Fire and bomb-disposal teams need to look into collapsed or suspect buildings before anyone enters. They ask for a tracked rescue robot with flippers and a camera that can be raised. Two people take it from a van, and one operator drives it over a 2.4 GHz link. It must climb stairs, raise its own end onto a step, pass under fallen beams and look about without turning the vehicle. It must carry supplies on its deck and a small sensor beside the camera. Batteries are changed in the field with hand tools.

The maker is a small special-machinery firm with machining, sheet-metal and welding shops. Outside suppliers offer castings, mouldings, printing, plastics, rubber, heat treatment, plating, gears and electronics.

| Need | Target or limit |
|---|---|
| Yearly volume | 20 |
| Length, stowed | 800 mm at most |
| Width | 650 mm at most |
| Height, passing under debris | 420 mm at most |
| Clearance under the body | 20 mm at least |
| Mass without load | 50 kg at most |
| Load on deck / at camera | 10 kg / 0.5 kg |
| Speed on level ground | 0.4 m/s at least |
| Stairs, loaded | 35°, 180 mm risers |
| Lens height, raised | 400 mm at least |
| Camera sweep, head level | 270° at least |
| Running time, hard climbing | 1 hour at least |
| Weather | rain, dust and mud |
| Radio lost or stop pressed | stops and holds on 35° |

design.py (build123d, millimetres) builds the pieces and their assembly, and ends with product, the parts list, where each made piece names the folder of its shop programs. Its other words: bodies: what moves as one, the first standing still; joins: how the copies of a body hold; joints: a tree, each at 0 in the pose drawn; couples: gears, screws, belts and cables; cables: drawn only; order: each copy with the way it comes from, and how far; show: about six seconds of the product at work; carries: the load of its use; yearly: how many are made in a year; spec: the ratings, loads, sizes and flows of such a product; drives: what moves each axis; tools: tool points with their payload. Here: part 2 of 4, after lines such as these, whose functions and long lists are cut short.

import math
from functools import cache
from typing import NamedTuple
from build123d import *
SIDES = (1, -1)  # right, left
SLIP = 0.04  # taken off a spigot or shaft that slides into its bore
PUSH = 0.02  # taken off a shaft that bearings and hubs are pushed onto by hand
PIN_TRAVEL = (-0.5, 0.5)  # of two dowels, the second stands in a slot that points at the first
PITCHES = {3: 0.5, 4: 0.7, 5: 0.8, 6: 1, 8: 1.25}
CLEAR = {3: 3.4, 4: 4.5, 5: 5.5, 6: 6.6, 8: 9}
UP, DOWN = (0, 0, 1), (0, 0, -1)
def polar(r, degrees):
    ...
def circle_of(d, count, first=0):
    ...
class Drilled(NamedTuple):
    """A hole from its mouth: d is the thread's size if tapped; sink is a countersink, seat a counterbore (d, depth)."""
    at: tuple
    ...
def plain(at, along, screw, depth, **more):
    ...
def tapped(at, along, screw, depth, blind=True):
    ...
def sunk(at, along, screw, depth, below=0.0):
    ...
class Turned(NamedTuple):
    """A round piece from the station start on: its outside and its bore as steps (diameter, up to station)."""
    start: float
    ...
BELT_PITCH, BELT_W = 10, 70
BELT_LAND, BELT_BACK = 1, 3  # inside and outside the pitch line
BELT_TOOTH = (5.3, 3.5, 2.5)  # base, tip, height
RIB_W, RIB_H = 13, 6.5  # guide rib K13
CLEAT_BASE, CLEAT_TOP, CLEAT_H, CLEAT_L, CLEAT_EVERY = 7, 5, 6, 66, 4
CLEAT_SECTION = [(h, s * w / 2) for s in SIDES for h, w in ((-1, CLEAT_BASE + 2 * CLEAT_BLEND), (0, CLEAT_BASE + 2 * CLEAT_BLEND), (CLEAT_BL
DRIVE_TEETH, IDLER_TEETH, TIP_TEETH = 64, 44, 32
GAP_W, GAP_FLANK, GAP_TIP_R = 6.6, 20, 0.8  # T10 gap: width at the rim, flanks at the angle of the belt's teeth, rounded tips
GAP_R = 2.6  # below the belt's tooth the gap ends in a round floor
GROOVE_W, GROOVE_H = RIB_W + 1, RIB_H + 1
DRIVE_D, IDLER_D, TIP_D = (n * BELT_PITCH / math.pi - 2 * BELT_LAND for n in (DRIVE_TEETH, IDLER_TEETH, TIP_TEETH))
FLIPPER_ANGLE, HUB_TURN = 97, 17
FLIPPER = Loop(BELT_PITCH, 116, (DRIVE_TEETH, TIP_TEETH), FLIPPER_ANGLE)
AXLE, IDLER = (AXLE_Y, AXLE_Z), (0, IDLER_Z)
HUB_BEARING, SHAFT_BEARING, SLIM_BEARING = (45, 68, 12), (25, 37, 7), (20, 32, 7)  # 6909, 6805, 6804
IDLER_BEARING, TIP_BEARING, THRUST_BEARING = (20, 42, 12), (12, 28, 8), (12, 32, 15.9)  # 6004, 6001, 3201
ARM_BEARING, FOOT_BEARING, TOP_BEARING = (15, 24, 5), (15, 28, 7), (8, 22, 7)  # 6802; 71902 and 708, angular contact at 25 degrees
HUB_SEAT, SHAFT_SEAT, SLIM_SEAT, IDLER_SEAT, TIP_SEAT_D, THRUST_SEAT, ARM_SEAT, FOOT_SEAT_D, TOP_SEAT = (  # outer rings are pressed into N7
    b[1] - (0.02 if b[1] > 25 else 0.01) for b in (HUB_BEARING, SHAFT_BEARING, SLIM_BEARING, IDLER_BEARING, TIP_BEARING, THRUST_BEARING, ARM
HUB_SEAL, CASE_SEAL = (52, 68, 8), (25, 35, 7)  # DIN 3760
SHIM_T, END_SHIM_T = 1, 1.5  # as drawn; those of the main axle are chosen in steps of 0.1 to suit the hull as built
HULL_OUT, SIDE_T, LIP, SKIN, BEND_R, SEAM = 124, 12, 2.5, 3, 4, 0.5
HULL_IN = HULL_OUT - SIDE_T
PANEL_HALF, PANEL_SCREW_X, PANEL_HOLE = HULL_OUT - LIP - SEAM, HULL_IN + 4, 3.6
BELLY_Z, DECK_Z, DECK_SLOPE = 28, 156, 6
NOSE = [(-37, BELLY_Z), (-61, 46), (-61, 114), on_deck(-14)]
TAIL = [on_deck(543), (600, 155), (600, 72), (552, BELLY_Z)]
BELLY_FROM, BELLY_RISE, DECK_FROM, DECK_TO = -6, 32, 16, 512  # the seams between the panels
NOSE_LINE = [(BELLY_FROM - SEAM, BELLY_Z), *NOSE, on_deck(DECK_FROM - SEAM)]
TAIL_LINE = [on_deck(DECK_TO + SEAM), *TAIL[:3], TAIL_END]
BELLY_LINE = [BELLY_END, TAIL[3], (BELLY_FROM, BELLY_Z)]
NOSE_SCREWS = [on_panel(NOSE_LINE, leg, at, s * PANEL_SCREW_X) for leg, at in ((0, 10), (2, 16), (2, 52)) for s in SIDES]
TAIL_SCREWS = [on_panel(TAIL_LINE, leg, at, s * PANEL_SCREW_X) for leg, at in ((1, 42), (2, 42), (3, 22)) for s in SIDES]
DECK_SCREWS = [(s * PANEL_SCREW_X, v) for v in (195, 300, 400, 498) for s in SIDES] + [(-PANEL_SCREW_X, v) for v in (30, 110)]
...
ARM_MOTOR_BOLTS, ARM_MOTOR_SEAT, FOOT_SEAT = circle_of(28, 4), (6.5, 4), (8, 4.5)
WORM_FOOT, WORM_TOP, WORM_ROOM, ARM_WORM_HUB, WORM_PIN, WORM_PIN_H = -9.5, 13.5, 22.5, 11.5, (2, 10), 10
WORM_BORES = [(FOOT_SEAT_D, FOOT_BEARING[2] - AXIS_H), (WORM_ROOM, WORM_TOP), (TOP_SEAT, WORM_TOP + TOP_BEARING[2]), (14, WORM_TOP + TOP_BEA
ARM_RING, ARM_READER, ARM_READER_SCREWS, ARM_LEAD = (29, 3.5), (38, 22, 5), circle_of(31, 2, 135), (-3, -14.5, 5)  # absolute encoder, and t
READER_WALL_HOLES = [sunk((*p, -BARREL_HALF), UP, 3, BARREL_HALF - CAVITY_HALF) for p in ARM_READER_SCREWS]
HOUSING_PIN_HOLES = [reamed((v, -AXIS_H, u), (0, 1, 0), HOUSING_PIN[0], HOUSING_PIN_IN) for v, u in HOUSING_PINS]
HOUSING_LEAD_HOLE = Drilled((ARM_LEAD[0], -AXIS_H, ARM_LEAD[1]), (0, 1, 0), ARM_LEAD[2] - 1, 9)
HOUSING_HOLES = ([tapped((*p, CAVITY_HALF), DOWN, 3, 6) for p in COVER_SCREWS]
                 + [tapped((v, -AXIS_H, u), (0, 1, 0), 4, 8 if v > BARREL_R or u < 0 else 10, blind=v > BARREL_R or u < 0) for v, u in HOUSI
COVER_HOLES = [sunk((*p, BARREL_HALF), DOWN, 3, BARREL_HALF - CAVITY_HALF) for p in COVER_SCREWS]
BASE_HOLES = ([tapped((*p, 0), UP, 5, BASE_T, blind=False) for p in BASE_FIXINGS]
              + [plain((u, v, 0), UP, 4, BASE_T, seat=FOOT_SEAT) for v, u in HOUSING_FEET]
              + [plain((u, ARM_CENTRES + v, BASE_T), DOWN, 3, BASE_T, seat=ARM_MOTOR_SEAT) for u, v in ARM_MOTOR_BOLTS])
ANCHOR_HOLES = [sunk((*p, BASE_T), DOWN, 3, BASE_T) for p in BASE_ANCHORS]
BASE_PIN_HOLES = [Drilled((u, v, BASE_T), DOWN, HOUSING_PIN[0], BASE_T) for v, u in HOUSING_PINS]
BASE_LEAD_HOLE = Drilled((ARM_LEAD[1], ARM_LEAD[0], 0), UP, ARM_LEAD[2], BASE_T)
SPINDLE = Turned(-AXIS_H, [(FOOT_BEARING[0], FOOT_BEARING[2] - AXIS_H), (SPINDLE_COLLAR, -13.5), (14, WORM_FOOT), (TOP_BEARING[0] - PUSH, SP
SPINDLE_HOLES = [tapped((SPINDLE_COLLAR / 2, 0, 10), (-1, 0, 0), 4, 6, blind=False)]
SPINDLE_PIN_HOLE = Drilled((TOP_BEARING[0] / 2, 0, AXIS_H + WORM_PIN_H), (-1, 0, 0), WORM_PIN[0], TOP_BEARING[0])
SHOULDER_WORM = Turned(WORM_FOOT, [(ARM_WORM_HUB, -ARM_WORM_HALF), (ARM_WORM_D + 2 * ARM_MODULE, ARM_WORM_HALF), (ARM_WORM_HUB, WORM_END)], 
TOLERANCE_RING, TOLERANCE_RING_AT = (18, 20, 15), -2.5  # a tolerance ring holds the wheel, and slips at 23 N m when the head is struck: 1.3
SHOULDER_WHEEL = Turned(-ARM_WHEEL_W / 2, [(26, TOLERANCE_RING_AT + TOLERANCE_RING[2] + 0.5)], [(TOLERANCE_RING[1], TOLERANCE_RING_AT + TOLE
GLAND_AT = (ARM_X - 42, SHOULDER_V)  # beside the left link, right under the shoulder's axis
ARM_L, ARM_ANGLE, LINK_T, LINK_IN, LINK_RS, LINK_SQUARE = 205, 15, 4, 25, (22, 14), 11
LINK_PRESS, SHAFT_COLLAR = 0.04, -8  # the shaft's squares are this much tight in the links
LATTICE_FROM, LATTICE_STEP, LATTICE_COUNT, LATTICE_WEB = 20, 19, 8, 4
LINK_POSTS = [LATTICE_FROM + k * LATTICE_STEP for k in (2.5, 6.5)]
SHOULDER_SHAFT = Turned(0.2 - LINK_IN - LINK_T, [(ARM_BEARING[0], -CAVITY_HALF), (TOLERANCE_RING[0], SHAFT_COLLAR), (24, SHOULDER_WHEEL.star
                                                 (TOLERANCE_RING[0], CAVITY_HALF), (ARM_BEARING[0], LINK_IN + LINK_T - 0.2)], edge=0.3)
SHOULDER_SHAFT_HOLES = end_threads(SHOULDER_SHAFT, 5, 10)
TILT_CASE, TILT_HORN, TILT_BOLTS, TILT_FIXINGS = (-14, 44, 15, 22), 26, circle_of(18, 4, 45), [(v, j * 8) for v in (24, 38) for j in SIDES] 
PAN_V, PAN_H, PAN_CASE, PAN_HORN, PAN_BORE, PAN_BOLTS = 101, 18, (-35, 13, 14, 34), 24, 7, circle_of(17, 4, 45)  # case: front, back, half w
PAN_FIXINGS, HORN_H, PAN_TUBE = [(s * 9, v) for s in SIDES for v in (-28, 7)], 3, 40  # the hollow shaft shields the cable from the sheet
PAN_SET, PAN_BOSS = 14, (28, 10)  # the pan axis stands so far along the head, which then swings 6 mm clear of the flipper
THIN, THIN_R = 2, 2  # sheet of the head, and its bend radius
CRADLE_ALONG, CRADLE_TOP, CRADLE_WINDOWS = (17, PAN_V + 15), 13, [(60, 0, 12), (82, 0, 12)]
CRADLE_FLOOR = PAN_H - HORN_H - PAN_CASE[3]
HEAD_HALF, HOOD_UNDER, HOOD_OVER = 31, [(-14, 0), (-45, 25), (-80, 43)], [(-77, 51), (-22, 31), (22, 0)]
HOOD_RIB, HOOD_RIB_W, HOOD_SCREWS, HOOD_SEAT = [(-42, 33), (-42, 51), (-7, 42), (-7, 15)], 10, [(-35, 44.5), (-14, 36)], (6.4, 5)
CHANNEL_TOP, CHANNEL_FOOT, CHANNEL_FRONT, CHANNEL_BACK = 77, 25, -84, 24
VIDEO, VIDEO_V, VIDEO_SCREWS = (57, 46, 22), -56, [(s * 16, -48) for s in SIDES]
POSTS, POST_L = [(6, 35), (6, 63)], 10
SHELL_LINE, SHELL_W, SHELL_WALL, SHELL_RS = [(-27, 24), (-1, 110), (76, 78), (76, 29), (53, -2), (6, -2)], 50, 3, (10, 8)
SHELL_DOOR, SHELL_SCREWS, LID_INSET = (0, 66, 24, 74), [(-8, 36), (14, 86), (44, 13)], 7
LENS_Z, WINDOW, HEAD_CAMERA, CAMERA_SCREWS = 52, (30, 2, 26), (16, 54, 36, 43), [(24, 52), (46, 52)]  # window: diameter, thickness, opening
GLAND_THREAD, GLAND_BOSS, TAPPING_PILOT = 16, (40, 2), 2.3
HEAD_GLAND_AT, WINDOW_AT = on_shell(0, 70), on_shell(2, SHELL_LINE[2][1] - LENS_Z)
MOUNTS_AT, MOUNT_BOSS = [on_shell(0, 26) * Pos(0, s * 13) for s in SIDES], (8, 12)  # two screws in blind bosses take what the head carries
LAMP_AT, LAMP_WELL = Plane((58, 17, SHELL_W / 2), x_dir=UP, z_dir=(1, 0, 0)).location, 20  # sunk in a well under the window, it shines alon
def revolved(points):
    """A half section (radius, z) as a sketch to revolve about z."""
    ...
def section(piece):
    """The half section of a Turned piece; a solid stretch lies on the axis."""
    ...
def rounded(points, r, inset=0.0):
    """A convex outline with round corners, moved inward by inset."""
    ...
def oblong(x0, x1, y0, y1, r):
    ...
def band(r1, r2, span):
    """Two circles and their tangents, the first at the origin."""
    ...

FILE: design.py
@cache
def hole_shape(d, depth, is_tapped, blind, sink, seat):
    """What one hole takes away, down from the origin; a blind thread has its tap drill and the drill's point below it."""
    r = d / 2
    mouth = [(sink / 2, 0), (r, r - sink / 2)] if sink else [(seat[0] / 2, 0), (seat[0] / 2, -seat[1]), (r, -seat[1])] if seat else [(r, 0)]
    floor = [(0, -depth)]
    if blind:
        core, deep = ((d - PITCHES[d]) / 2, depth + 3 * PITCHES[d]) if is_tapped else (r, depth)
        floor = [(core, -depth), (core, -deep)][:2 * is_tapped] + [(0, -deep - 0.6 * core)]
    with BuildPart(mode=Mode.PRIVATE) as hole:
        revolve(revolved([(0, 0), *mouth, (r, -depth), *floor]), Axis.Z)
    return hole.part


def drill(holes):
    """Takes these holes out of the part being built."""
    add([Plane(h.at, z_dir=-Vector(h.along)) * hole_shape(*h[2:]) for h in holes], mode=Mode.SUBTRACT)


def pierce(places, d, depth=SKIN):
    """Takes round holes out of a wall, at places whose z points out of it."""
    with Locations(*places):
        Cylinder(d / 2, 2 * depth + 0.2, mode=Mode.SUBTRACT)


def bore(d, z0, z1, at=(0, 0)):
    with Locations((*at, (z0 + z1) / 2)):
        Cylinder(d / 2, abs(z1 - z0), mode=Mode.SUBTRACT)


def groove(d, z0, z1):
    """Turns the part being built down to d between two heights."""
    revolve(revolved([(d / 2, z0), (d, z0), (d, z1), (d / 2, z1)]), Axis.Z, mode=Mode.SUBTRACT)


def keyway_top(key, d):
    return d / 2 + key[1] - key[3] + 0.3


def keyway(key, d):
    """A DIN 6885 keyway right through a hub, toward +x."""
    Box(keyway_top(key, d), key[0], 200, align=(Align.MIN, Align.CENTER, Align.CENTER), mode=Mode.SUBTRACT)


def key_seat(key, d, z):
    """Where a key's underside lies in a shaft along z."""
    return Plane((d / 2 - key[3], 0, z), x_dir=(0, 0, 1), z_dir=(1, 0, 0))


def key_outline(key):
    with BuildSketch(mode=Mode.PRIVATE) as outline:
        SlotOverall(key[2], key[0])
    return outline.sketch


def flats(across, z0, z1):
    """Two flats, toward +y and -y."""
    with Locations(*[(0, s * (across / 2 + 5), (z0 + z1) / 2) for s in SIDES]):
        Box(3 * across, 10, abs(z1 - z0), mode=Mode.SUBTRACT)


def belt_gap(d):
    """One half of a T10 gap about +x: its floor, the foot of its flank, then the start, middle and end of the rounded tip."""
    rise, normal = Vector(*polar(1, GAP_FLANK)), Vector(*polar(1, 90 + GAP_FLANK))
    rim = Vector(math.sqrt(d ** 2 - GAP_W ** 2) / 2, GAP_W / 2)
    foot = rim - rise * ((rim.Y - GAP_R * normal.Y) / rise.Y)
    beside = foot + normal * GAP_TIP_R
    centre = beside + rise * (math.sqrt((d / 2 - GAP_TIP_R) ** 2 - beside.dot(normal) ** 2) - beside.dot(rise))
    tip = [centre + way.normalized() * GAP_TIP_R for way in (-normal, centre.normalized() - normal, centre)]
    return [(p.X, p.Y) for p in (foot - normal * GAP_R - Vector(GAP_R, 0), foot, *tip)]


def belt_teeth(d, teeth):
    """Cuts the gaps into the wheel being built."""
    floor, foot, *tip = belt_gap(d)
    with BuildSketch(mode=Mode.PRIVATE) as outline:
        with BuildLine():
            for k in range(teeth):
                at = lambda p, gap, way=1: Vector(p[0], way * p[1]).rotate(Axis.Z, gap * 360 / teeth)
                ThreePointArc(at(foot, k, -1), at(floor, k), at(foot, k))
                for gap, way in ((k, 1), (k + 1, -1)):
                    Line(at(foot, gap, way), at(tip[0], gap, way))
                    ThreePointArc(*[at(p, gap, way) for p in tip])
                ThreePointArc(at(tip[2], k), at((d / 2, 0), k + 0.5), at(tip[2], k + 1, -1))
        make_face()
    extrude(outline.sketch, 2 * BELT_W, both=True, mode=Mode.INTERSECT)


def worm_wheel_teeth(module, teeth, worm_d, width, backlash):
    """A throated right-handed wheel about the origin, as a hob of the worm's shape generates it; in its middle plane a gap points to +x."""
    r, hob, step = module * teeth / 2, worm_d / 2 + 1.25 * module, 360 / teeth
    centres = r + worm_d / 2

    def flank(q, z, way):
        """The furthest angle to which the hob reaches at radius q and height z while it rolls past."""
        reach = []
        for turn in range(-160, 161):
            x, y = polar(q, turn / 4)
            out = math.hypot(centres - x, z)
            half = math.pi * module / 4 + backlash / 2 + (worm_d / 2 - out) * math.tan(math.radians(20))
            reach += [way * turn / 4 + math.degrees((half + way * (module / 2 * math.atan2(z, centres - x) - y)) / r)] * (out <= hob)
        return way * max(reach)

    sections = []
    for z in (width * k / 6 for k in range(-3, 4)):
        root, tip = (centres - math.sqrt(a ** 2 - z ** 2) for a in (hob, worm_d / 2 - module))
        radii = [root, (root + min(tip, r + 1.4 * module)) / 2, min(tip, r + 1.4 * module)]
        rise, fall = ([(q, flank(max(q, root + 0.3 * module), z, way)) for q in radii[::way]] for way in SIDES)
        corner = [(*polar(q, a + gap * step), z) for k in range(teeth) for side, gap in ((rise, k), (fall, k + 1)) for q, a in side]
        sections.append(Wire([edge for k in range(0, len(corner), 3) for edge in (Edge.make_three_point_arc(*corner[k:k + 3]), Edge.make_line(corner[k + 2], corner[(k + 3) % len(corner)]))]))
    return Solid.make_loft(sections)


def worm_root(module):
    """Width of a worm's groove at its floor."""
    return module * (math.pi / 2 - 2.5 * math.tan(math.radians(20)))


def worm_thread(module, d, middle, half):
    """Cuts a right-handed 20 degree worm; its groove crosses the +x side at z = middle."""
    lead, root, top = math.pi * module, d / 2 - 1.25 * module, d / 2 + module + 0.2
    low, high = worm_root(module) / 2, worm_root(module) / 2 + (top - root) * math.tan(math.radians(20))
    with BuildPart(mode=Mode.PRIVATE) as turn:
        sweep(revolved([(root, -low), (top, -high), (top, high), (root, low)]), Edge.make_helix(lead, lead, d / 2), is_frenet=True)
    turns = math.ceil(2 * half / lead + 0.8)
    for k in range(turns):
        add(turn.part.moved(Pos(0, 0, middle + (k - turns / 2) * lead) * Rot(0, 0, 180 * turns)), mode=Mode.SUBTRACT, clean=False)


def sprocket_gap(teeth):
    """One ISO 606 gap about +x: the seat's floor, then the start, middle and end of a flank."""
    seat, flank, half = 0.505 * ROLLER_D, 0.12 * ROLLER_D * (teeth + 2), math.radians(70 - 45 / teeth)
    pitch_r = CHAIN_PITCH / 2 / math.sin(math.pi / teeth)
    along = lambda r: (pitch_r - r * math.cos(half), r * math.sin(half))
    start, (fx, fy), tip_r = along(seat), along(seat + flank), pitch_r + SPROCKET_TIP
    far = math.hypot(fx, fy)
    tip = polar(tip_r, math.degrees(math.atan2(fy, fx) - math.acos((far ** 2 + tip_r ** 2 - flank ** 2) / (2 * far * tip_r))))
    middle = Vector(fx, fy) + ((Vector(*start) + Vector(*tip)) / 2 - Vector(fx, fy)).normalized() * flank
    return (pitch_r - seat, 0), start, (middle.X, middle.Y), tip


def sprocket_outline(teeth):
    floor, *flank = sprocket_gap(teeth)
    with BuildSketch(mode=Mode.PRIVATE) as outline:
        with BuildLine():
            for k in range(teeth):
                at = lambda p, gap, way=1: Vector(p[0], way * p[1]).rotate(Axis.Z, gap * 360 / teeth)
                ThreePointArc(at(flank[0], k, -1), at(floor, k), at(flank[0], k))
                ThreePointArc(*[at(p, k) for p in flank])
                Line(at(flank[2], k), at(flank[2], k + 1, -1))
                ThreePointArc(*[at(p, k + 1, -1) for p in flank[::-1]])
        make_face()
    return outline.sketch


def folded(line, thickness, radius):
    """The section of a bent sheet whose outside follows line, clockwise."""
    ways = [(Vector(*b) - Vector(*a)).normalized() for a, b in zip(line, line[1:])]
    inward = [Vector(w.Y, -w.X) for w in ways]
    inner = [Vector(*p) + (a + b) * thickness / (1 + a.dot(b)) for p, a, b in zip(line, inward[:1] + inward, inward + inward[-1:])]
    with BuildSketch(mode=Mode.PRIVATE) as sheet:
        with BuildLine():
            FilletPolyline(*line[::-1], radius=radius + thickness)
            Line(line[0], inner[0])
            FilletPolyline(*inner, radius=radius)
            Line(inner[-1], line[-1])
        make_face()
    return sheet.sketch


SIDE_VIEW = Plane.YZ.location  # pieces drawn in side view have x along the robot, y up and z to the right
FROM_SIDE = SIDE_VIEW.inverse()


# ======== Hull


def hull_outline(inset=0.0):
    return rounded(NOSE + TAIL, BEND_R + SKIN - inset, inset)


def side_pockets():
    top = lambda y: DECK_Z + y * math.tan(math.radians(DECK_SLOPE)) - POCKET_RIM
    return [rounded([(a, foot), (b, foot), (b, top(b)), (a, top(a))], POCKET_R) for a, b, foot in [*[(*ys, BELLY_Z + POCKET_LAND) for ys in POCKET_YS], AXLE_POCKET]]


def slot(at, d, ends, angle=0):
    with BuildSketch(mode=Mode.PRIVATE) as outline:
        with Locations(Pos(*at) * Rot(0, 0, angle) * Pos(sum(ends) / 2, 0)):
            SlotCenterToCenter(ends[1] - ends[0], d)
    return outline.sketch


def side_plate_holes(side):
    """For the right plate, or for the left one before it is mirrored."""
    edge = [FROM_SIDE * p for screws in PANEL_SCREWS.values() for p in screws if p.position.X * side > 0]
    edge = ([(p, 3, 7) for p in edge] + [(FROM_SIDE * p, 3, 8) for p in ANCHORS if side > 0]
            + [(FROM_SIDE * p, 4, 7) for p in HANDLE_SCREWS if p.position.X * side > 0])
    return ([sunk((*p, SIDE_T), DOWN, 5, SIDE_T) for p in SIDE_CROSS]
            + [plain((*p, 0), UP, 5, SIDE_T, seat=BAY_SEAT) for p in SIDE_BAY]
            + [tapped((*p, 0), UP, 5, SIDE_T, blind=False) for p in SIDE_SLEEVE]
            + [Drilled((*p, 0), UP, d + PANEL_PLAY, SIDE_T) for p, d in SIDE_FITTINGS[side]]
            + [tapped((*tuple((p * Pos(0, 0, -SKIN)).position)[:2], PANEL_SCREW_X - HULL_IN), tuple(-Plane(p).z_dir), screw, depth) for p, screw, depth in edge])


def side_plate(side):
    with BuildPart() as plate:
        extrude(hull_outline(SKIN), SIDE_T - LIP)  # the panels lie on this rebate
        extrude(Plane.XY.offset(SIDE_T - LIP) * hull_outline(), LIP)
        for pocket in side_pockets():
            extrude(pocket, POCKET_DEPTH, mode=Mode.SUBTRACT)
        extrude(slot(IDLER, SPIGOT_D, IDLER_SLOT), SIDE_T, mode=Mode.SUBTRACT)
        bore(SLEEVE_D, 0, SIDE_T, AXLE)
        drill(side_plate_holes(side) + SIDE_PINS)
        if side < 0:
            mirror(about=Plane.XY, mode=Mode.REPLACE)
    return plate.part


def make_right_side_plate():
    return side_plate(1)


def make_left_side_plate():
    return side_plate(-1)


def make_nose_panel():
    with BuildPart() as panel:
        extrude(folded(NOSE_LINE, SKIN, BEND_R), PANEL_HALF, both=True)
        pierce([FROM_SIDE * p for p in NOSE_SCREWS], PANEL_HOLE)
        pierce([FROM_SIDE * p for p in HANDLE_SCREWS[:2]], CLEAR[4])
        pierce([FROM_SIDE * p for p in CLIPS_AT + [CAMERA_AT * Pos(*p) for p in circle_of(FLANGE_CIRCLE, 3)]], CLEAR[3])
        pierce([FROM_SIDE * CAMERA_AT], NOSE_CAMERA_D + 1)
        pierce([FROM_SIDE * STOP_AT], STOP_THREAD + PANEL_PLAY)
    return panel.part


def make_tail_panel():
    with BuildPart() as panel:
        extrude(folded(TAIL_LINE, SKIN, BEND_R), PANEL_HALF, both=True)
        pierce([FROM_SIDE * p for p in TAIL_SCREWS], PANEL_HOLE)
        pierce([FROM_SIDE * p for p in HANDLE_SCREWS[2:]], CLEAR[4])
        for place, d in ((SWITCH_AT, SWITCH_THREAD), (AERIAL_AT, SMALL_THREAD), (SERVICE_AT, SMALL_THREAD), (CHARGE_AT, CHARGE_THREAD)):
            pierce([FROM_SIDE * place], d + PANEL_PLAY)
    return panel.part


def make_deck():
    with BuildPart() as deck:
        extrude(oblong(-PANEL_HALF, PANEL_HALF, DECK_FROM, DECK_TO, 1), SKIN)
        pierce(DECK_SCREWS, PANEL_HOLE)
        pierce([(ARM_X + u, SHOULDER_V + v) for u, v in BASE_FIXINGS], CLEAR[5])
        pierce([(ARM_X + u, SHOULDER_V + v) for u, v in BASE_ANCHORS], PANEL_HOLE)
        pierce([(ARM_X + ARM_LEAD[1], SHOULDER_V + ARM_LEAD[0])], ARM_LEAD[2] + 2)
        pierce([(ARM_X, SHOULDER_V + ARM_CENTRES)], ARM_MOTOR[0] + 2)
        pierce([GLAND_AT], SMALL_THREAD + PANEL_PLAY)
        pierce([(x, v + s * EYE_SCREW) for x, v in EYE_SPOTS for s in SIDES], CLEAR[4])
    return deck.part


def make_handle():
    """A round grip welded to two legs; its screws sit deep in the legs."""
    with BuildPart() as handle:
        with Locations(*[(s * (HANDLE_HALF - HANDLE_LEG[0] / 2), 0) for s in SIDES]):
            Box(*HANDLE_LEG, HANDLE_H, align=(Align.CENTER, Align.CENTER, Align.MIN))
        with Locations(Location((0, 0, HANDLE_H), (0, 90, 0))):
            Cylinder(GRIP_D / 2, 2 * HANDLE_HALF)
        drill(HANDLE_HOLES)
    return handle.part


def make_eye_backing():
    with BuildPart() as backing:
        Box(EYE_W, EYE_L, BACKING_T, align=(Align.CENTER, Align.CENTER, Align.MIN))
        drill(BACKING_HOLES)
    return backing.part


def make_belly():
    with BuildPart() as belly:
        extrude(folded(BELLY_LINE, SKIN, BEND_R), PANEL_HALF, both=True)
        pierce([FROM_SIDE * p for p in BELLY_SCREWS], PANEL_HOLE)
        pierce([FROM_SIDE * p for p in FLOOR_SCREWS + [Pos(*p, BELLY_Z) for p in BULKHEAD_FIXINGS]], CLEAR[4])
        extrude(FROM_SIDE * Pos(0, 0, BELLY_Z) * oblong(*OPENING, 5), 2 * SKIN, both=True, mode=Mode.SUBTRACT)
    return belly.part


def make_battery_hatch():
    with BuildPart() as hatch:
        extrude(oblong(*HATCH, 3), HATCH_T)
        for y in HATCH[2:]:  # ramps
            with Locations(Location((0, y, 0), (45, 0, 0))):
                Box(4 * HULL_IN, HATCH_RAMP * math.sqrt(2), HATCH_RAMP * math.sqrt(2), mode=Mode.SUBTRACT)
        drill(HATCH_HOLES)
    return hatch.part


def make_hatch_gasket():
    with BuildPart() as gasket:
        with BuildSketch():
            add(oblong(*HATCH, 3))
            add(oblong(*OPENING, 5), mode=Mode.SUBTRACT)
        extrude(amount=GASKET_T)
        pierce(BULKHEAD_FIXINGS, CLEAR[4])
        pierce(HATCH_SIDE_FIXINGS, PANEL_HOLE)
    return gasket.part


def make_pack_bar():
    with BuildPart() as bar:
        Box(PLATE_T, 2 * PACK_BAR_HALF, PACK_BAR_H)
        drill(PACK_BAR_HOLES)
    return bar.part


def make_bulkhead():
    places, width, height = BULKHEAD_WINDOWS
    with BuildPart() as bulkhead:
        with BuildSketch():
            Rectangle(2 * HULL_IN, BULKHEAD_H, align=(Align.CENTER, Align.MIN))
            with Locations(*[(x, BULKHEAD_H / 2) for x in places]):
                RectangleRounded(width, height, 8, mode=Mode.SUBTRACT)
        extrude(amount=PLATE_T / 2, both=True)
        drill(BULKHEAD_HOLES + BULKHEAD_PINS)
    return bulkhead.part


def make_nose_bar():
    with BuildPart() as bar:
        Box(2 * HULL_IN, BAR_T, BAR_H)
        drill(BAR_HOLES)
    return bar.part


def motor_slots(k):
    """For the pilot and the screws of a track motor, which slides in them to tension its chain."""
    holes = [((0, 0), TRACK_MOTOR[0] + 0.4), *[(p, CLEAR[5]) for p in GEARHEAD_BOLTS]]
    return [slot((MOTORS[k][0] + u, MOTOR_Z + v), d, (-MOTOR_SLIDE / 2, MOTOR_SLIDE / 2), CHAINS[k].heading) for (u, v), d in holes]


def side_wall(k):
    with BuildPart() as wall:
        with BuildSketch():
            Polygon(*WALL_LINE, align=None)
            for y, z, d in [*WALL_WINDOWS, (*MOTORS[1 - k], MOTOR_HATCH)]:
                with Locations((y, z)):
                    Circle(d / 2, mode=Mode.SUBTRACT)
            add([*motor_slots(k), slot(*WALL_PIN_SLOT)], mode=Mode.SUBTRACT)
        extrude(amount=PLATE_T)
        bore(SHAFT_SEAT, PLATE_T - SHAFT_BEARING[2], PLATE_T, AXLE)
        bore(WALL_LIP, 0, PLATE_T, AXLE)
        drill(WALL_DRILLING[k] + WALL_PIN_HOLES)
    return wall.part


def make_right_inner_wall():
    return side_wall(0)


def make_left_inner_wall():
    return side_wall(1)


def make_camera_flange():
    with BuildPart() as flange:
        revolve(section(CAMERA_FLANGE), Axis.Z)
        drill(CAMERA_FLANGE_HOLES)
    return flange.part


def bay_wall(height):
    with BuildPart() as wall:
        with BuildSketch():
            Polygon((0, 0), (BAY_W, 0), (BAY_W, height - BAY_CORNER), (BAY_W - BAY_CORNER, height), (0, height), align=None)
        extrude(amount=PLATE_T / 2, both=True)
        drill(BAY_WALL_HOLES)
    return wall.part


def make_front_bay_wall():
    return bay_wall(BAY_WALLS[0][1])


def make_rear_bay_wall():
    return bay_wall(BAY_WALLS[1][1])


def make_bay_floor():
    with BuildPart() as floor:
        Box(BAY_W, 2 * BAY_HALF + PLATE_T, BAY_FLOOR_T, align=(Align.MIN, Align.CENTER, Align.MAX))
        drill(BAY_FLOOR_HOLES)
    return floor.part


def make_rail():
    places, length, height = RAIL_WINDOWS
    with BuildPart() as rail:
        with BuildSketch():
            Polygon((-RAIL_FOOT / 2, 0), (RAIL_FOOT / 2, 0), (RAIL_FOOT / 2, 5), (RAIL_TOP / 2, RAIL_H), (-RAIL_TOP / 2, RAIL_H), (-RAIL_FOOT / 2, 5), align=None)
            with Locations(*[(v, RAIL_H / 2) for v in places]):
                SlotOverall(length, height, mode=Mode.SUBTRACT)
        extrude(amount=PLATE_T / 2, both=True)
        drill(RAIL_HOLES)
    return rail.part


def make_skid():
    with BuildPart() as skid:
        Box(SKID_L, SKID_W, SKID_T, align=(Align.CENTER, Align.CENTER, Align.MIN))
        chamfer(skid.edges().filter_by(Axis.Y).group_by(Axis.Z)[0], SKID_RAMP)
        Box(SKID_L, GROOVE_W, 2 * SKID_GROOVE, mode=Mode.SUBTRACT)  # for the belt's rib
        drill(SKID_HOLES)
    return skid.part


def make_battery_cradle():
    with BuildPart() as cradle:
        extrude(oblong(OPENING[0] + 0.5, PACK_BAR_X + PLATE_T / 2, OPENING[2] + 0.5, OPENING[3] - 0.5, 5), CRADLE_T)
        for y in PACK_YS:
            extrude(Pos(PACK_X, y) * oblong(-PACK[0] / 2, PACK[0] / 2, -PACK[1] / 2, PACK[1] / 2, 3), CRADLE_T, mode=Mode.SUBTRACT)
    return cradle.part


def make_battery_pad():
    with BuildPart() as pad:
        extrude(oblong(5 - PACK[0] / 2, PACK[0] / 2 - 5, 5 - PACK[1] / 2, PACK[1] / 2 - 5, 5), PAD_T)
    return pad.part


def make_tray():
    with BuildPart() as tray:
        extrude(oblong(-TRAY_HALF, TRAY_HALF, BULKHEAD_YS[0] - PLATE_T + 1, BULKHEAD_YS[1] + PLATE_T - 1, 4), SKIN)
        extrude(oblong(TRAY_NOTCH[0], TRAY_HALF + 10, *TRAY_NOTCH[1:], 6), SKIN, mode=Mode.SUBTRACT)
        pierce([TRAY_HOLE[:2]], TRAY_HOLE[2])
        pierce(BULKHEAD_FIXINGS, CLEAR[4])
        drill(TRAY_HOLES)
    return tray.part


def make_control_board():
    with BuildPart() as board:
        Box(*BOARD, align=(Align.CENTER, Align.CENTER, Align.MIN))
        pierce(BOARD_HOLES, BOARD_HOLE_D)
    return board.part


# ======== Running gear


def turned(piece, holes=()):
    with BuildPart() as part:
        revolve(section(piece), Axis.Z)
        if holes:
            drill(holes)
    return part.part


def make_axle_sleeve():
    return turned(AXLE_SLEEVE, SLEEVE_HOLES)


def make_drive_hub():
    return turned(DRIVE_HUB, DRIVE_HUB_HOLES)


def make_sprocket_spacer():
    return turned(SPROCKET_SPACER)

def make_hub_spacer():
    return turned(HUB_SPACER)


def make_axle_sprocket():
    with BuildPart() as sprocket:
        extrude(sprocket_outline(SPROCKET_TEETH[0]), SPROCKET_T)
        bore(SPROCKET_BORE, 0, SPROCKET_T)
        pierce(circle_of(*SPROCKET_WINDOWS[:2]), SPROCKET_WINDOWS[2], SPROCKET_T)
        pierce(SPROCKET_CLAMPS, CLEAR[6], SPROCKET_T)
        drill(SPROCKET_HOLES)
    return sprocket.part


def make_drive_wheel():
    with BuildPart() as wheel:
        revolve(section(DRIVE_WHEEL), Axis.Z)
        groove(DRIVE_D - 2 * GROOVE_H, HALF_W, HALF_W + GROOVE_W)
        belt_teeth(DRIVE_D, DRIVE_TEETH)
        drill(DRIVE_WHEEL_HOLES)
    return wheel.part


def make_idler_wheel():
    with BuildPart() as wheel:
        revolve(section(IDLER_WHEEL), Axis.Z)
        groove(IDLER_D - 2 * GROOVE_H, HALF_W, HALF_W + GROOVE_W)
        belt_teeth(IDLER_D, IDLER_TEETH)
        drill(IDLER_HOLES + IDLER_THREADS)
    return wheel.part


def make_idler_hub():
    return turned(IDLER_HUB, IDLER_HUB_HOLES)


def make_idler_spacer():
    return turned(IDLER_SPACER)


def make_idler_axle():
    return turned(IDLER_AXLE, IDLER_AXLE_HOLES)


def holder_outline():
    return oblong(-HOLDER_FRONT, HOLDER_BACK, -HOLDER_H / 2, HOLDER_H / 2, 3)


def make_idler_holder():
    with BuildPart() as holder:
        extrude(holder_outline(), HOLDER_T)
        bore(SPIGOT_D, 0, HOLDER_T)
        drill(HOLDER_HOLES)
    return holder.part


def make_inner_root_wheel():
    with BuildPart() as wheel:
        revolve(section(INNER_ROOT_WHEEL), Axis.Z)
        belt_teeth(DRIVE_D, DRIVE_TEETH)
        pierce(circle_of(*ROOT_WINDOWS[:2]), ROOT_WINDOWS[2], HALF_W)
        drill(INNER_ROOT_HOLES)
    return wheel.part


def dish(d):
    """Hollows a half wheel from behind, between its boss and its rim"""
    revolve(revolved([(WHEEL_BOSS / 2, 0), (d / 2, 0), (d / 2, HALF_W - WEB_T), (WHEEL_BOSS / 2, HALF_W - WEB_T)]), Axis.Z, mode=Mode.SUBTRACT)


def make_outer_root_wheel():
    with BuildPart() as wheel:
        revolve(section(OUTER_ROOT_WHEEL), Axis.Z)
        dish(ROOT_DISH)
        belt_teeth(DRIVE_D, DRIVE_TEETH)
        pierce(circle_of(*ROOT_WINDOWS[:2]), ROOT_WINDOWS[2], HALF_W)
        drill(OUTER_ROOT_HOLES)
    return wheel.part


def make_wheel_spacer():
    return turned(WHEEL_SPACER)


def make_end_cap():
    return turned(END_CAP)


def make_tip_wheel():
    with BuildPart() as wheel:
        revolve(section(TIP_WHEEL), Axis.Z)
        dish(TIP_DISH)
        belt_teeth(TIP_D, TIP_TEETH)
        drill(TIP_HOLES)
    return wheel.part


def make_tip_carrier():
    return turned(TIP_CARRIER, CARRIER_HOLES)


def make_tip_axle():
    return turned(TIP_AXLE, TIP_AXLE_HOLES)


def carrier_slots():
    return [slot((FLIPPER.span, s * CARRIER_SCREW), CLEAR[6], CARRIER_SLOT) for s in SIDES]


def carrier_opening(width=CARRIER_D):
    """The carrier's slot, the tension bolt's channel, and the window in which a spanner reaches its head."""
    end, (length, across) = FLIPPER.span - JACK_END, JACK_WINDOW
    with BuildSketch(mode=Mode.PRIVATE) as opening:
        add(slot((FLIPPER.span, 0), width, CARRIER_SLOT))
        add(oblong(end, end + length, -across / 2, across / 2, 2))
        with Locations((end + JACK_END / 2, 0)):
            Rectangle(JACK_END, CLEAR[6])
    return opening.sketch


def make_flipper_plate():
    tip, taper = FLIPPER.span, FLIPPER.taper
    tangent = polar(FLIPPER_TIP_R, 90 - taper)
    shoulder = tangent[1] + (tip + tangent[0] - FLIPPER_SHOULDER) * math.tan(math.radians(taper))
    root = polar(FLIPPER_ROOT_R, 125)
    with BuildPart() as plate:
        with BuildSketch():
            with BuildLine():
                RadiusArc((-FLIPPER_ROOT_R, 0), root, FLIPPER_ROOT_R)
                Polyline(root, (FLIPPER_SHOULDER - 30, shoulder), (FLIPPER_SHOULDER, shoulder), (tip + tangent[0], tangent[1]))
                RadiusArc((tip + tangent[0], tangent[1]), (tip + FLIPPER_TIP_R, 0), FLIPPER_TIP_R)
                mirror(about=Plane.XZ)
            make_face()
            for along, aside, d in FLIPPER_WINDOWS:
                with Locations(*{(along, s * aside) for s in SIDES}):
                    Circle(d / 2, mode=Mode.SUBTRACT)
            Circle(FLIPPER_BORE / 2, mode=Mode.SUBTRACT)
            add([carrier_opening(), *carrier_slots()], mode=Mode.SUBTRACT)
        extrude(amount=FLIPPER_T / 2, both=True)
        drill(FLIPPER_HOLES)
    return plate.part


def hub_square():
    """The broach's section: a square without its corners."""
    flat, half = FLIPPER_SQUARE / 2, SQUARE_CORNERS / math.sqrt(2) - FLIPPER_SQUARE / 2
    return [(s * u, s * v) for s in SIDES for u, v in ((flat, -half), (flat, half), (half, flat), (-half, flat))]


def make_flipper_hub():
    with BuildPart() as hub:
        revolve(section(FLIPPER_HUB), Axis.Z)
        with BuildSketch():
            Polygon(*hub_square(), align=None)
        extrude(amount=FLIPPER_HUB.length, mode=Mode.SUBTRACT)
        drill(FLIPPER_HUB_HOLES)
    return hub.part


def make_flipper_shaft():
    with BuildPart() as shaft:
        revolve(section(FLIPPER_SHAFT), Axis.Z)
        with BuildSketch(Plane.XY, Plane.XY.offset(SHAFT_END + SHAFT_STEP)):
            Circle(SHAFT_BEARING[0])
            Rectangle(FLIPPER_SQUARE - PUSH, FLIPPER_SQUARE - PUSH, mode=Mode.SUBTRACT)
        extrude(amount=SHAFT_END - SHAFT_STEP, mode=Mode.SUBTRACT)
        extrude(key_seat(CLUTCH_KEY, SHAFT_BEARING[0], SHAFT_END + CLUTCH_KEY_X) * key_outline(CLUTCH_KEY), CLUTCH_KEY[1], mode=Mode.SUBTRACT)
        drill(FLIPPER_SHAFT_HOLES)
    return shaft.part


# ======== Flipper drive


def make_worm_wheel():
    with BuildPart() as wheel:
        add(worm_wheel_teeth(WORM_MODULE, WHEEL_TEETH, WORM_D, WHEEL_W, BACKLASH).moved(Pos(0, 0, WHEEL_W / 2)))
        bore(CLUTCH_BORE, -1, WHEEL_W + 1)
    return wheel.part


def make_clutch_hub():
    with BuildPart() as hub:
        revolve(section(CLUTCH_HUB), Axis.Z)
        flats(CLUTCH_FLATS, CLUTCH_FLAT_FROM, CLUTCH_HUB.length)  # they drive the pressure plate
        keyway(CLUTCH_KEY, SHAFT_BEARING[0])
        drill(CLUTCH_HOLES)
    return hub.part


def make_friction_disc():
    with BuildPart() as disc:
        with BuildSketch():
            Circle(CLUTCH_D / 2)
            Circle(LINING_BORE / 2, mode=Mode.SUBTRACT)
        extrude(amount=LINING_T)
    return disc.part


def double_d(d, across):
    with BuildSketch(mode=Mode.PRIVATE) as hole:
        Circle(d / 2)
        Rectangle(d, across, mode=Mode.INTERSECT)
    return hole.sketch


def make_pressure_plate():
    with BuildPart() as plate:
        with BuildSketch():
            Circle(CLUTCH_D / 2)
            add(double_d(NUT_THREAD + 0.3, CLUTCH_FLATS + 0.3), mode=Mode.SUBTRACT)
        extrude(amount=PRESSURE_T)
    return plate.part


WORM_SLOT = (MOTOR_KEY[0], BRIDGE_FRONT + WORM_KEY_Z + MOTOR_KEY[2] / 2 + 0.5 - WORM_SHAFT.start)  # width and length: it takes the gearhead's key


def make_worm_shaft():
    with BuildPart() as shaft:
        revolve(section(WORM_SHAFT), Axis.Z)
        with BuildSketch(Plane((MOTOR_SHAFT[0] / 2 - 1, 0, 0), x_dir=UP, z_dir=(1, 0, 0))):
            SlotOverall(2 * WORM_SLOT[1], WORM_SLOT[0])
        extrude(amount=MOTOR_SHAFT[0], mode=Mode.SUBTRACT)
        extrude(key_seat(WORM_KEY, THRUST_BEARING[0], WORM_KEY_AT - WORM_SHAFT.start) * key_outline(WORM_KEY), WORM_KEY[1], mode=Mode.SUBTRACT)
        drill(WORM_HOLES)
    return shaft.part


def make_flipper_worm():
    with BuildPart() as worm:
        revolve(section(FLIPPER_WORM), Axis.Z)
        keyway(WORM_KEY, THRUST_BEARING[0])
        worm_thread(WORM_MODULE, WORM_D, -WORM_FROM, WORM_HALF)
    return worm.part


BRIDGE_BORES = [(SLIM_SEAT, BRIDGE_FRONT, WORM_SEAT), (THRUST_SEAT, THRUST_AT, BRIDGE_BACK), (27, WORM_POCKET[1], THRUST_AT)]


def bridge_pocket(sizes, floor=0):
    return Plane.XZ.offset(-floor) * oblong(*sizes, BRIDGE_R)


def make_worm_bridge():
    with BuildPart() as bridge:
        with Locations(((BRIDGE_FRONT + BRIDGE_BACK) / 2, 0, 0)):
            Box(BRIDGE_BACK - BRIDGE_FRONT, BRIDGE_H, 2 * WALL_IN)
        extrude(bridge_pocket(WORM_POCKET, BRIDGE_H / 2 - BRIDGE_ROOF), BRIDGE_H, dir=(0, -1, 0), mode=Mode.SUBTRACT)
        for pocket in BRIDGE_POCKETS:
            extrude(bridge_pocket(pocket, BRIDGE_FLOOR - BRIDGE_H / 2), BRIDGE_H, dir=(0, 1, 0), mode=Mode.SUBTRACT)
        for d, a, b in BRIDGE_BORES:
            with Locations(Location(((a + b) / 2, 0, 0), (0, 90, 0))):
                Cylinder(d / 2, b - a + 2 * (a == BRIDGE_FRONT or b == THRUST_AT), mode=Mode.SUBTRACT)
        drill([h._replace(depth=h.depth + 2) if not h.tapped else h for h in BRIDGE_HOLES] + BRIDGE_PINS + BRIDGE_CASE_HOLES)
    return bridge.part


def make_gear_case():
    """One half; y points to the bridge, and z away from the seam."""
    with BuildPart() as case:
        round_bar(2 * (CASE_R + CASE_WALL), 0, CASE_HALF + CASE_WALL)
        fillet(case.edges().sort_by(Axis.Z)[-1], CASE_WALL)
        for ear in CASE_EARS:
            round_bar(CASE_EAR_D + 2, 0, CASE_EAR_T, ear)
        round_bar(CASE_SEAL[1] + 10, CASE_HALF, CASE_SEAL_AT + CASE_SEAL[2])
        bore(2 * CASE_R, 0, CASE_HALF)
        for w, x in CASE_SCREWS:
            block(w - 4.5, w + 4.5, CASE_TOP - 12, CASE_TOP + 2, x - 4.5, CASE_HALF + 1, 2)
        with Locations((0, CASE_TOP, 0)):
            Box(4 * CASE_R, CASE_R, 4 * CASE_R, align=(Align.CENTER, Align.MIN, Align.CENTER), mode=Mode.SUBTRACT)
        bore(CASE_SEAL[1], CASE_SEAL_AT, CASE_SEAL_AT + CASE_SEAL[2])
        bore(CASE_SEAL[0] + 3, 0, CASE_SEAL_AT)
        pierce(CASE_EARS, CLEAR[4], CASE_EAR_T)
        pierce([Location((w, CASE_TOP, x), (90, 0, 0)) for w, x in CASE_SCREWS], TAPPING_PILOT, 11)
    return case.part


def make_worm_cap():
    with BuildPart() as cap:
        with BuildSketch():
            RectangleRounded(WORM_CAP, WORM_CAP, 6)
            Circle(WORM_CAP_BORE / 2, mode=Mode.SUBTRACT)
        extrude(amount=WORM_CAP_T)
        pierce(GEARHEAD_BOLTS, CLEAR[5], WORM_CAP_T)
    return cap.part


# ======== Arm and head


def base_outline():
    return oblong(*BASE_ACROSS, *BASE_ALONG, 3)


def make_arm_base():
    with BuildPart() as base:
        extrude(base_outline(), BASE_T)
        bore(ARM_MOTOR_PILOT, 0, BASE_T, (0, ARM_CENTRES))
        drill(BASE_HOLES + ANCHOR_HOLES + BASE_PIN_HOLES + [BASE_LEAD_HOLE])
    return base.part


def housing_outline():
    toe = (HOUSING_TOE, -math.sqrt(BARREL_R ** 2 - HOUSING_TOE ** 2))
    with BuildSketch(mode=Mode.PRIVATE) as outline:
        with BuildLine():
            Polyline(toe, (HOUSING_TOE, -AXIS_H), (HOUSING_BACK, -AXIS_H), (HOUSING_BACK, BARREL_R - 7), (HOUSING_BACK - 7, BARREL_R), (0, BARREL_R))
            ThreePointArc((0, BARREL_R), (-BARREL_R, 0), toe)
        make_face()
        fillet(outline.vertices().sort_by_distance(toe)[0], 5.5)
    return outline.sketch


def housing_pin_slot():
    (v0, u0), (v1, u1) = HOUSING_PINS
    return Plane.XZ.offset(AXIS_H) * slot((v1, u1), HOUSING_PIN[0] + SLIP, PIN_TRAVEL, math.degrees(math.atan2(u1 - u0, v1 - v0)))


def make_shoulder_housing():
    with BuildPart() as housing:
        extrude(Plane.XY.offset(-BARREL_HALF) * housing_outline(), BARREL_HALF + CAVITY_HALF)
        bore(CAVITY_D, -CAVITY_HALF, CAVITY_HALF)
        bore(ARM_SEAT, -CAVITY_HALF - ARM_BEARING[2], 0)
        bore(SHAFT_HOLE, -BARREL_HALF, 0)
        for d, top in WORM_BORES:
            with Locations(Location((ARM_CENTRES, (top - AXIS_H) / 2, 0), (90, 0, 0))):
                Cylinder(d / 2, top + AXIS_H, mode=Mode.SUBTRACT)
        extrude(housing_pin_slot(), -HOUSING_PIN_HOLES[1].depth, mode=Mode.SUBTRACT)
        drill(HOUSING_HOLES + READER_WALL_HOLES + [HOUSING_PIN_HOLES[0], HOUSING_LEAD_HOLE])
    return housing.part


def make_shoulder_cover():
    with BuildPart() as cover:
        extrude(Plane.XY.offset(CAVITY_HALF) * housing_outline(), BARREL_HALF - CAVITY_HALF)
        with Locations((0, 0, CAVITY_HALF - COVER_SPIGOT / 2)):
            Cylinder((CAVITY_D - SLIP) / 2, COVER_SPIGOT)
        bore(ARM_SEAT, 0, CAVITY_HALF + ARM_BEARING[2])
        bore(SHAFT_HOLE, 0, BARREL_HALF)
        drill(COVER_HOLES)
    return cover.part


def make_shoulder_spindle():
    return turned(SPINDLE, SPINDLE_HOLES + [SPINDLE_PIN_HOLE])


def make_shoulder_worm():
    with BuildPart() as worm:
        revolve(section(SHOULDER_WORM), Axis.Z)
        pierce(sideways([(0, WORM_PIN_H - WORM_FOOT)], 0), WORM_PIN[0], ARM_WORM_HUB)
        worm_thread(ARM_MODULE, ARM_WORM_D, -WORM_FOOT, ARM_WORM_HALF)
    return worm.part


def make_shoulder_wheel():
    with BuildPart() as wheel:
        add(worm_wheel_teeth(ARM_MODULE, ARM_TEETH, ARM_WORM_D, ARM_WHEEL_W, ARM_BACKLASH).moved(Pos(0, 0, ARM_WHEEL_W / 2)))
        bore(TOLERANCE_RING[1] + 2, -1, ARM_WHEEL_W + 1)
        revolve(section(SHOULDER_WHEEL), Axis.Z)
    return wheel.part


SQUARE_L = -SHOULDER_SHAFT.start - LINK_IN  # length of the squares that drive the links


def make_shoulder_shaft():
    with BuildPart() as shaft:
        revolve(section(SHOULDER_SHAFT), Axis.Z)
        with BuildSketch(Plane.XY, Plane.XY.offset(SHOULDER_SHAFT.length - SQUARE_L)):
            Circle(ARM_BEARING[0])
            Rectangle(LINK_SQUARE + LINK_PRESS, LINK_SQUARE + LINK_PRESS, mode=Mode.SUBTRACT)
        extrude(amount=SQUARE_L, mode=Mode.SUBTRACT)
        drill(SHOULDER_SHAFT_HOLES)
    return shaft.part


def make_arm_link():
    chord = lambda s: LINK_RS[0] + (LINK_RS[1] - LINK_RS[0]) * s / ARM_L - LATTICE_WEB / 2
    nodes = [(s, (-1) ** k * chord(s)) for k in range(LATTICE_COUNT + 2) for s in [LATTICE_FROM + k * LATTICE_STEP]]
    with BuildPart() as link:
        with BuildSketch():
            add(band(*LINK_RS, ARM_L))
            for k in range(LATTICE_COUNT):
                add(rounded(nodes[k:k + 3], 2, LATTICE_WEB / 2), mode=Mode.SUBTRACT)
            with Locations(*[(s, 0) for s in LINK_POSTS]):
                Circle(5.5)
                Circle(CLEAR[4] / 2, mode=Mode.SUBTRACT)
            Rectangle(LINK_SQUARE, LINK_SQUARE, mode=Mode.SUBTRACT)
        extrude(amount=LINK_T)
        pierce([(ARM_L + u, v) for u, v in TILT_BOLTS], CLEAR[3], LINK_T)
        pierce([(ARM_L, 0)], 7, LINK_T)
    return link.part


ALONG_Y = Plane((0, 0, 0), x_dir=(1, 0, 0), z_dir=(0, -1, 0))  # sections of the head's two channels
CRADLE_HALF = TILT_CASE[3] + THIN
CRADLE_LINE = [(CRADLE_HALF, CRADLE_TOP), (CRADLE_HALF, CRADLE_FLOOR - THIN), (-CRADLE_HALF, CRADLE_FLOOR - THIN), (-CRADLE_HALF, CRADLE_TOP)]
CHANNEL_LINE = [(-HEAD_HALF, CHANNEL_FOOT), (-HEAD_HALF, CHANNEL_TOP), (HEAD_HALF, CHANNEL_TOP), (HEAD_HALF, CHANNEL_FOOT)]


def sideways(points, x):
    """Places on a face that looks along +x or -x."""
    return [Plane((x, *p), z_dir=(math.copysign(1, x), 0, 0)).location for p in points]


def make_cradle():
    with BuildPart() as cradle:
        extrude(ALONG_Y.offset(-CRADLE_ALONG[1]) * folded(CRADLE_LINE, THIN, THIN_R), CRADLE_ALONG[1] - CRADLE_ALONG[0], dir=(0, -1, 0))
        fillet(cradle.edges().filter_by(Axis.X).group_by(Axis.Z)[-1], 4)
        for s in SIDES:
            pierce(sideways(TILT_FIXINGS, s * CRADLE_HALF), CLEAR[3], THIN)
            for v, h, d in CRADLE_WINDOWS:
                pierce(sideways([(v, h)], s * CRADLE_HALF), d, THIN)
        pierce([(u, PAN_V + v, CRADLE_FLOOR) for u, v in PAN_FIXINGS], CLEAR[3], THIN)
        pierce([(0, PAN_V, CRADLE_FLOOR)], PAN_BORE + 5, THIN)
    return cradle.part


def make_hood():
    inner = HEAD_HALF - THIN - 0.1
    with BuildPart() as hood:
        with BuildSketch(Plane.YZ):
            with BuildLine():
                ThreePointArc(*HOOD_UNDER)
                Line(HOOD_UNDER[-1], HOOD_OVER[0])
                ThreePointArc(*HOOD_OVER)
                Line(HOOD_OVER[-1], HOOD_UNDER[0])
            make_face()
        extrude(amount=HEAD_HALF, both=True)
        for s in SIDES:  # ribs that the channel is screwed to
            extrude(Plane.YZ.offset(s * (inner - HOOD_RIB_W / 2)) * rounded(HOOD_RIB, 2), HOOD_RIB_W / 2, both=True)
            pierce(sideways(HOOD_SCREWS, s * inner), TAPPING_PILOT, HOOD_RIB_W)
        round_bar(PAN_BOSS[0], 0, PAN_BOSS[1], (0, PAN_SET))
        bore(PAN_BORE + 1, 0, CHANNEL_TOP, (0, PAN_SET))
        for u, v in PAN_BOLTS:
            bore(CLEAR[3], 0, CHANNEL_TOP, (u, PAN_SET + v))
            bore(HOOD_SEAT[0], HOOD_SEAT[1], CHANNEL_TOP, (u, PAN_SET + v))
    return hood.part


def make_head_channel():
    over = [(v, h + 0.5) for v, h in HOOD_OVER]
    with BuildPart() as channel:
        extrude(ALONG_Y.offset(-CHANNEL_BACK) * folded(CHANNEL_LINE, THIN, THIN_R), CHANNEL_BACK - CHANNEL_FRONT, dir=(0, -1, 0))
        with BuildSketch(Plane.YZ):  # its legs follow the hood
            with BuildLine():
                ThreePointArc(*over)
                Polyline(over[-1], (over[-1][0], -1), (CHANNEL_FRONT - 1, -1), (CHANNEL_FRONT - 1, CHANNEL_TOP - 6), (CHANNEL_FRONT, CHANNEL_TOP - 6), over[0])
            make_face()
        extrude(amount=HEAD_HALF + 1, both=True, mode=Mode.SUBTRACT)
        for s in SIDES:
            pierce(sideways(HOOD_SCREWS, s * HEAD_HALF), 3.2, THIN)
        pierce(sideways(POSTS, HEAD_HALF), CLEAR[4], THIN)
        pierce(sideways(POSTS, -HEAD_HALF), 8.5, THIN)  # for the driver
        pierce([(*p, CHANNEL_TOP) for p in VIDEO_SCREWS], CLEAR[3], THIN)
    return channel.part

def make_camera_housing():
    corner, edge = SHELL_RS
    with BuildPart(mode=Mode.PRIVATE) as room:
        extrude(Plane.XY.offset(SHELL_WALL) * rounded(SHELL_LINE, corner - SHELL_WALL, SHELL_WALL), SHELL_W - 2 * SHELL_WALL)
        fillet(room.edges().filter_by(Axis.Z, reverse=True), edge - SHELL_WALL)
        with Locations(LAMP_AT * Pos(0, 0, -SHELL_WALL)):
            Cylinder(LAMP_WELL / 2 + SHELL_WALL, 2 * LAMP_WELL, align=(Align.CENTER, Align.CENTER, Align.MIN), mode=Mode.SUBTRACT)
    with BuildPart() as shell:
        extrude(rounded(SHELL_LINE, corner), SHELL_W)
        fillet(shell.edges().filter_by(Axis.Z, reverse=True), edge)
        with Locations(HEAD_GLAND_AT * Pos(0, 0, GLAND_BOSS[1])):
            Cylinder(GLAND_BOSS[0] / 2, 10, align=(Align.CENTER, Align.CENTER, Align.MAX))
        add(room.part, mode=Mode.SUBTRACT)
        extrude(oblong(*SHELL_DOOR, 3), SHELL_WALL + 0.5, mode=Mode.SUBTRACT)
        with Locations(*[(*p, 1) for p in SHELL_SCREWS]):
            Cylinder(4, 9, align=(Align.CENTER, Align.CENTER, Align.MIN))
        with Locations(*MOUNTS_AT):
            Cylinder(MOUNT_BOSS[0] / 2, MOUNT_BOSS[1], align=(Align.CENTER, Align.CENTER, Align.MAX))
        pierce(SHELL_SCREWS + MOUNTS_AT, TAPPING_PILOT, 10)
        pierce([HEAD_GLAND_AT], GLAND_THREAD + 0.4, SHELL_WALL + 1)
        with Locations(LAMP_AT):
            Cylinder(LAMP_WELL / 2, 2 * LAMP_WELL, align=(Align.CENTER, Align.CENTER, Align.MIN), mode=Mode.SUBTRACT)
        pierce([LAMP_AT], SMALL_THREAD + 0.4, SHELL_WALL + 1)
        pierce([WINDOW_AT], WINDOW[2], SHELL_WALL + 1)
        pierce([WINDOW_AT], WINDOW[0] + 0.4, WINDOW[1] - 0.6)
    return shell.part


def make_camera_lid():
    with BuildPart() as lid:
        extrude(rounded(SHELL_LINE, 4, LID_INSET), THIN)
        pierce(SHELL_SCREWS, 3.2, THIN)
        pierce(CAMERA_SCREWS, CLEAR[3], THIN)
        pierce(POSTS, CLEAR[4], THIN)
    return lid.part


def make_window():
    with BuildPart() as window:
        Cylinder(WINDOW[0] / 2, WINDOW[1], align=(Align.CENTER, Align.CENTER, Align.MIN))
    return window.part


# ======== Bought parts

SOCKETS = {3: (2.5, 2), 4: (3, 2.5), 5: (4, 3), 6: (5, 4), 8: (6, 5)}  # hexagon key of cap screws, and of flatter heads
HEADS = {"ISO4762": {3: (5.5, 3), 4: (7, 4), 5: (8.5, 5), 6: (10, 6), 8: (13, 8)}, "ISO7380": {3: (5.7, 1.65), 4: (7.6, 2.2), 5: (9.5, 2.75), 6: (10.5, 3.3)},
         "ISO4017": {5: (8, 3.5), 6: (10, 4), 8: (13, 5.3)}}
WASHERS = {3: (3.2, 9, 0.8), 5: (5.3, 15, 1.2), 6: (6.4, 17, 3), 8: (8.4, 23, 4)}  # M3, M5: ISO 7093; M6, M8: DIN 6340
SHIMS = {12: (12.1, 18, SHIM_T), 20: (20.1, 28, SHIM_T), 25: (25.1, 30, END_SHIM_T), 45: (45.1, 55, SHIM_T)}  # DIN 988


def hexagon(across, z0, z1, mode=Mode.ADD):
    with BuildSketch(mode=Mode.PRIVATE) as outline:
        RegularPolygon(across / 2, 6, major_radius=False)
    extrude(Plane.XY.offset(z0) * outline.sketch, z1 - z0, mode=mode)


def round_bar(d, z0, z1, at=(0, 0)):
    with Locations((*at, (z0 + z1) / 2)):
        Cylinder(d / 2, abs(z1 - z0))


def block(x0, x1, y0, y1, z0, z1, r=1.0):
    extrude(Plane.XY.offset(z0) * oblong(x0, x1, y0, y1, r), z1 - z0)


@cache
def make_screw(standard, d, length):
    r, tip = d / 2, 0.12 * d
    shank = [(0, -length), (r - tip, -length), (r, tip - length)]
    with BuildPart() as screw:
        if standard == "ISO10642":
            top, head = 0, [(r, -0.62 * d), (1.12 * d, 0)]
        elif standard == "ISO4026":
            top, head = 0, [(r, 0)]
        elif standard == "TAPPING":
            top, head, shank = 2.2, [(r, 0), (2.75, 0), (2.75, 1.1), (1.8, 2.2)], [(0, -length), (0.3, -length), (r, 2.3 - length)]
        else:
            across, top = HEADS[standard][d]
            w = across / 2
            head = [(r, 0), (w, 0), *{"ISO4762": [(w, 0.9 * top), (0.9 * w, top)], "ISO7380": [(w, 0.15 * top), (0.82 * w, 0.6 * top), (0.5 * w, top)], "ISO4017": [(w, top)]}[standard]]
        revolve(revolved([*shank, *head, (0, top)]), Axis.Z)
        if standard == "ISO4017":
            hexagon(across, 0, top)
        else:
            hexagon(d / 2 if standard in ("ISO4026", "TAPPING") else SOCKETS[d][standard != "ISO4762"], top - 0.4 * d, top, Mode.SUBTRACT)
    return screw.part


@cache
def make_ring(inside, outside, thickness):
    with BuildPart() as ring:
        round_bar(outside, 0, thickness)
        bore(inside, 0, thickness)
    return ring.part


@cache
def make_nut(thread, across, height):
    with BuildPart() as nut:
        hexagon(across, 0, height)
        bore(thread, 0, height)
    return nut.part


def inner_ring_d(size):
    return round(size[0] + 0.32 * (size[1] - size[0]), 1)


@cache
def make_inner_ring(size):
    return turned(Turned(0, [(inner_ring_d(size), size[2])], [(size[0], size[2])], 0.3))


@cache
def make_outer_ring(size):
    """With its balls and seals."""
    _, d, width = size
    land = d - 0.28 * (d - size[0])
    return turned(Turned(0, [(d, width)], [(land, 0.3), (inner_ring_d(size) + 0.2, width - 0.3), (land, width)], 0.3))


def make_pin(d, length):
    return turned(Turned(0, [(d, length)], edge=d / 10))


def make_seal(size):
    shaft, d, width = size
    with BuildPart() as seal:
        revolve(revolved([(shaft / 2, 1.5), (shaft / 2 + 2, 1), (shaft / 2 + 2, width - 2), (d / 2 - 2, width - 2), (d / 2 - 2, 0), (d / 2 - 0.5, 0), (d / 2, 0.5), (d / 2, width),
                          (shaft / 2 + 1, width), (shaft / 2 + 1, 3), (shaft / 2, 2.5)]), Axis.Z)
    return seal.part


def make_key(key):
    with BuildPart() as part:
        extrude(key_outline(key), key[1])
    return part.part


def make_belt(loop, first_cleat):
    base, tip, height = BELT_TOOTH
    (r1, r2), first = loop.radii, loop.first(HUB_TURN)
    tooth = [(-base / 2, 0), (-tip / 2, height), (tip / 2, height), (base / 2, 0)]
    inside = [loop.at(first + k + u / BELT_PITCH, -BELT_LAND - h)[:2] for k in range(loop.count) for u, h in tooth]
    with BuildPart() as belt:
        with BuildSketch():
            add(band(r1 + BELT_BACK, r2 + BELT_BACK, loop.span))
            Polygon(*inside[::-1], align=None, mode=Mode.SUBTRACT)
        extrude(amount=BELT_W / 2, both=True)
        with BuildSketch():
            add(band(r1, r2, loop.span))
            add(band(r1 - BELT_LAND - RIB_H, r2 - BELT_LAND - RIB_H, loop.span), mode=Mode.SUBTRACT)
        extrude(amount=RIB_W / 2, both=True)
        with BuildSketch():
            with Locations(*[Pos(u, v) * Rot(0, 0, out) for k in range(first_cleat, loop.count, CLEAT_EVERY) for u, v, out in [loop.at(first + k, BELT_BACK)]]):
                Polygon(*CLEAT_SECTION[::-1], align=None)
        extrude(amount=CLEAT_L / 2, both=True)
    return belt.part


def make_chain(loop):
    pins = [Vector(*loop.at(loop.first(HUB_TURN) + k)[:2]) for k in range(loop.count)]
    links = [Pos((p + q) / 2) * Rot(0, 0, math.degrees(math.atan2(q.Y - p.Y, q.X - p.X))) for p, q in zip(pins, pins[1:] + pins[:1])]
    with BuildPart() as chain:
        for chosen, height, z0, z1 in ((links[::2], 8.2, 2.86, 4.2), (links[1::2], 7.8, 4.3, 5.4)):  # inner plates, outer plates
            with BuildSketch(Plane.XY.offset(z0), Plane.XY.offset(-z1)):
                with Locations(*chosen):
                    SlotCenterToCenter(CHAIN_PITCH, height)
            extrude(amount=z1 - z0)
        with Locations(*pins):
            Cylinder(ROLLER_D / 2, 6)
            Cylinder(1.64, 13.4)
    return chain.part


def make_motor_sprocket():
    with BuildPart() as sprocket:
        extrude(sprocket_outline(SPROCKET_TEETH[1]), SPROCKET_T)
        round_bar(MOTOR_SPROCKET_HUB, SPROCKET_T, MOTOR_SPROCKET_L)
        bore(MOTOR_SHAFT[0], 0, MOTOR_SPROCKET_L)
        keyway(MOTOR_KEY, MOTOR_SHAFT[0])
        drill([tapped((0, MOTOR_SPROCKET_HUB / 2, SPROCKET_SCREW_Z), (0, -1, 0), 4, 8, blind=False)])
    return sprocket.part


SPROCKET_SCREW_Z = (SPROCKET_T + MOTOR_SPROCKET_L) / 2 + 1
GEARHEAD_HOLES = [tapped((*p, 0), DOWN, 5, 10, blind=False) for p in GEARHEAD_BOLTS]
ARM_MOTOR_HOLES = [tapped((*p, 0), DOWN, 3, 7, blind=False) for p in ARM_MOTOR_BOLTS]


def make_gear_motor(sizes):
    pilot, gearhead, motor, tail = sizes
    with BuildPart() as body:
        round_bar(pilot - 2 * SLIP, 0, 3)
        round_bar(GEARHEAD_D, -gearhead, 0)
        round_bar(40, -gearhead - motor, -gearhead)
        round_bar(45, -gearhead - motor - tail, -gearhead - motor)
        bore(MOTOR_SHAFT[0] + 0.1, -20.1, 3)
        drill(GEARHEAD_HOLES)
    return body.part


def make_gear_motor_shaft(key_z):
    with BuildPart() as shaft:
        round_bar(MOTOR_SHAFT[0], -20, MOTOR_SHAFT[1])
        extrude(key_seat(MOTOR_KEY, MOTOR_SHAFT[0], key_z) * key_outline(MOTOR_KEY), MOTOR_KEY[1])
    return shaft.part
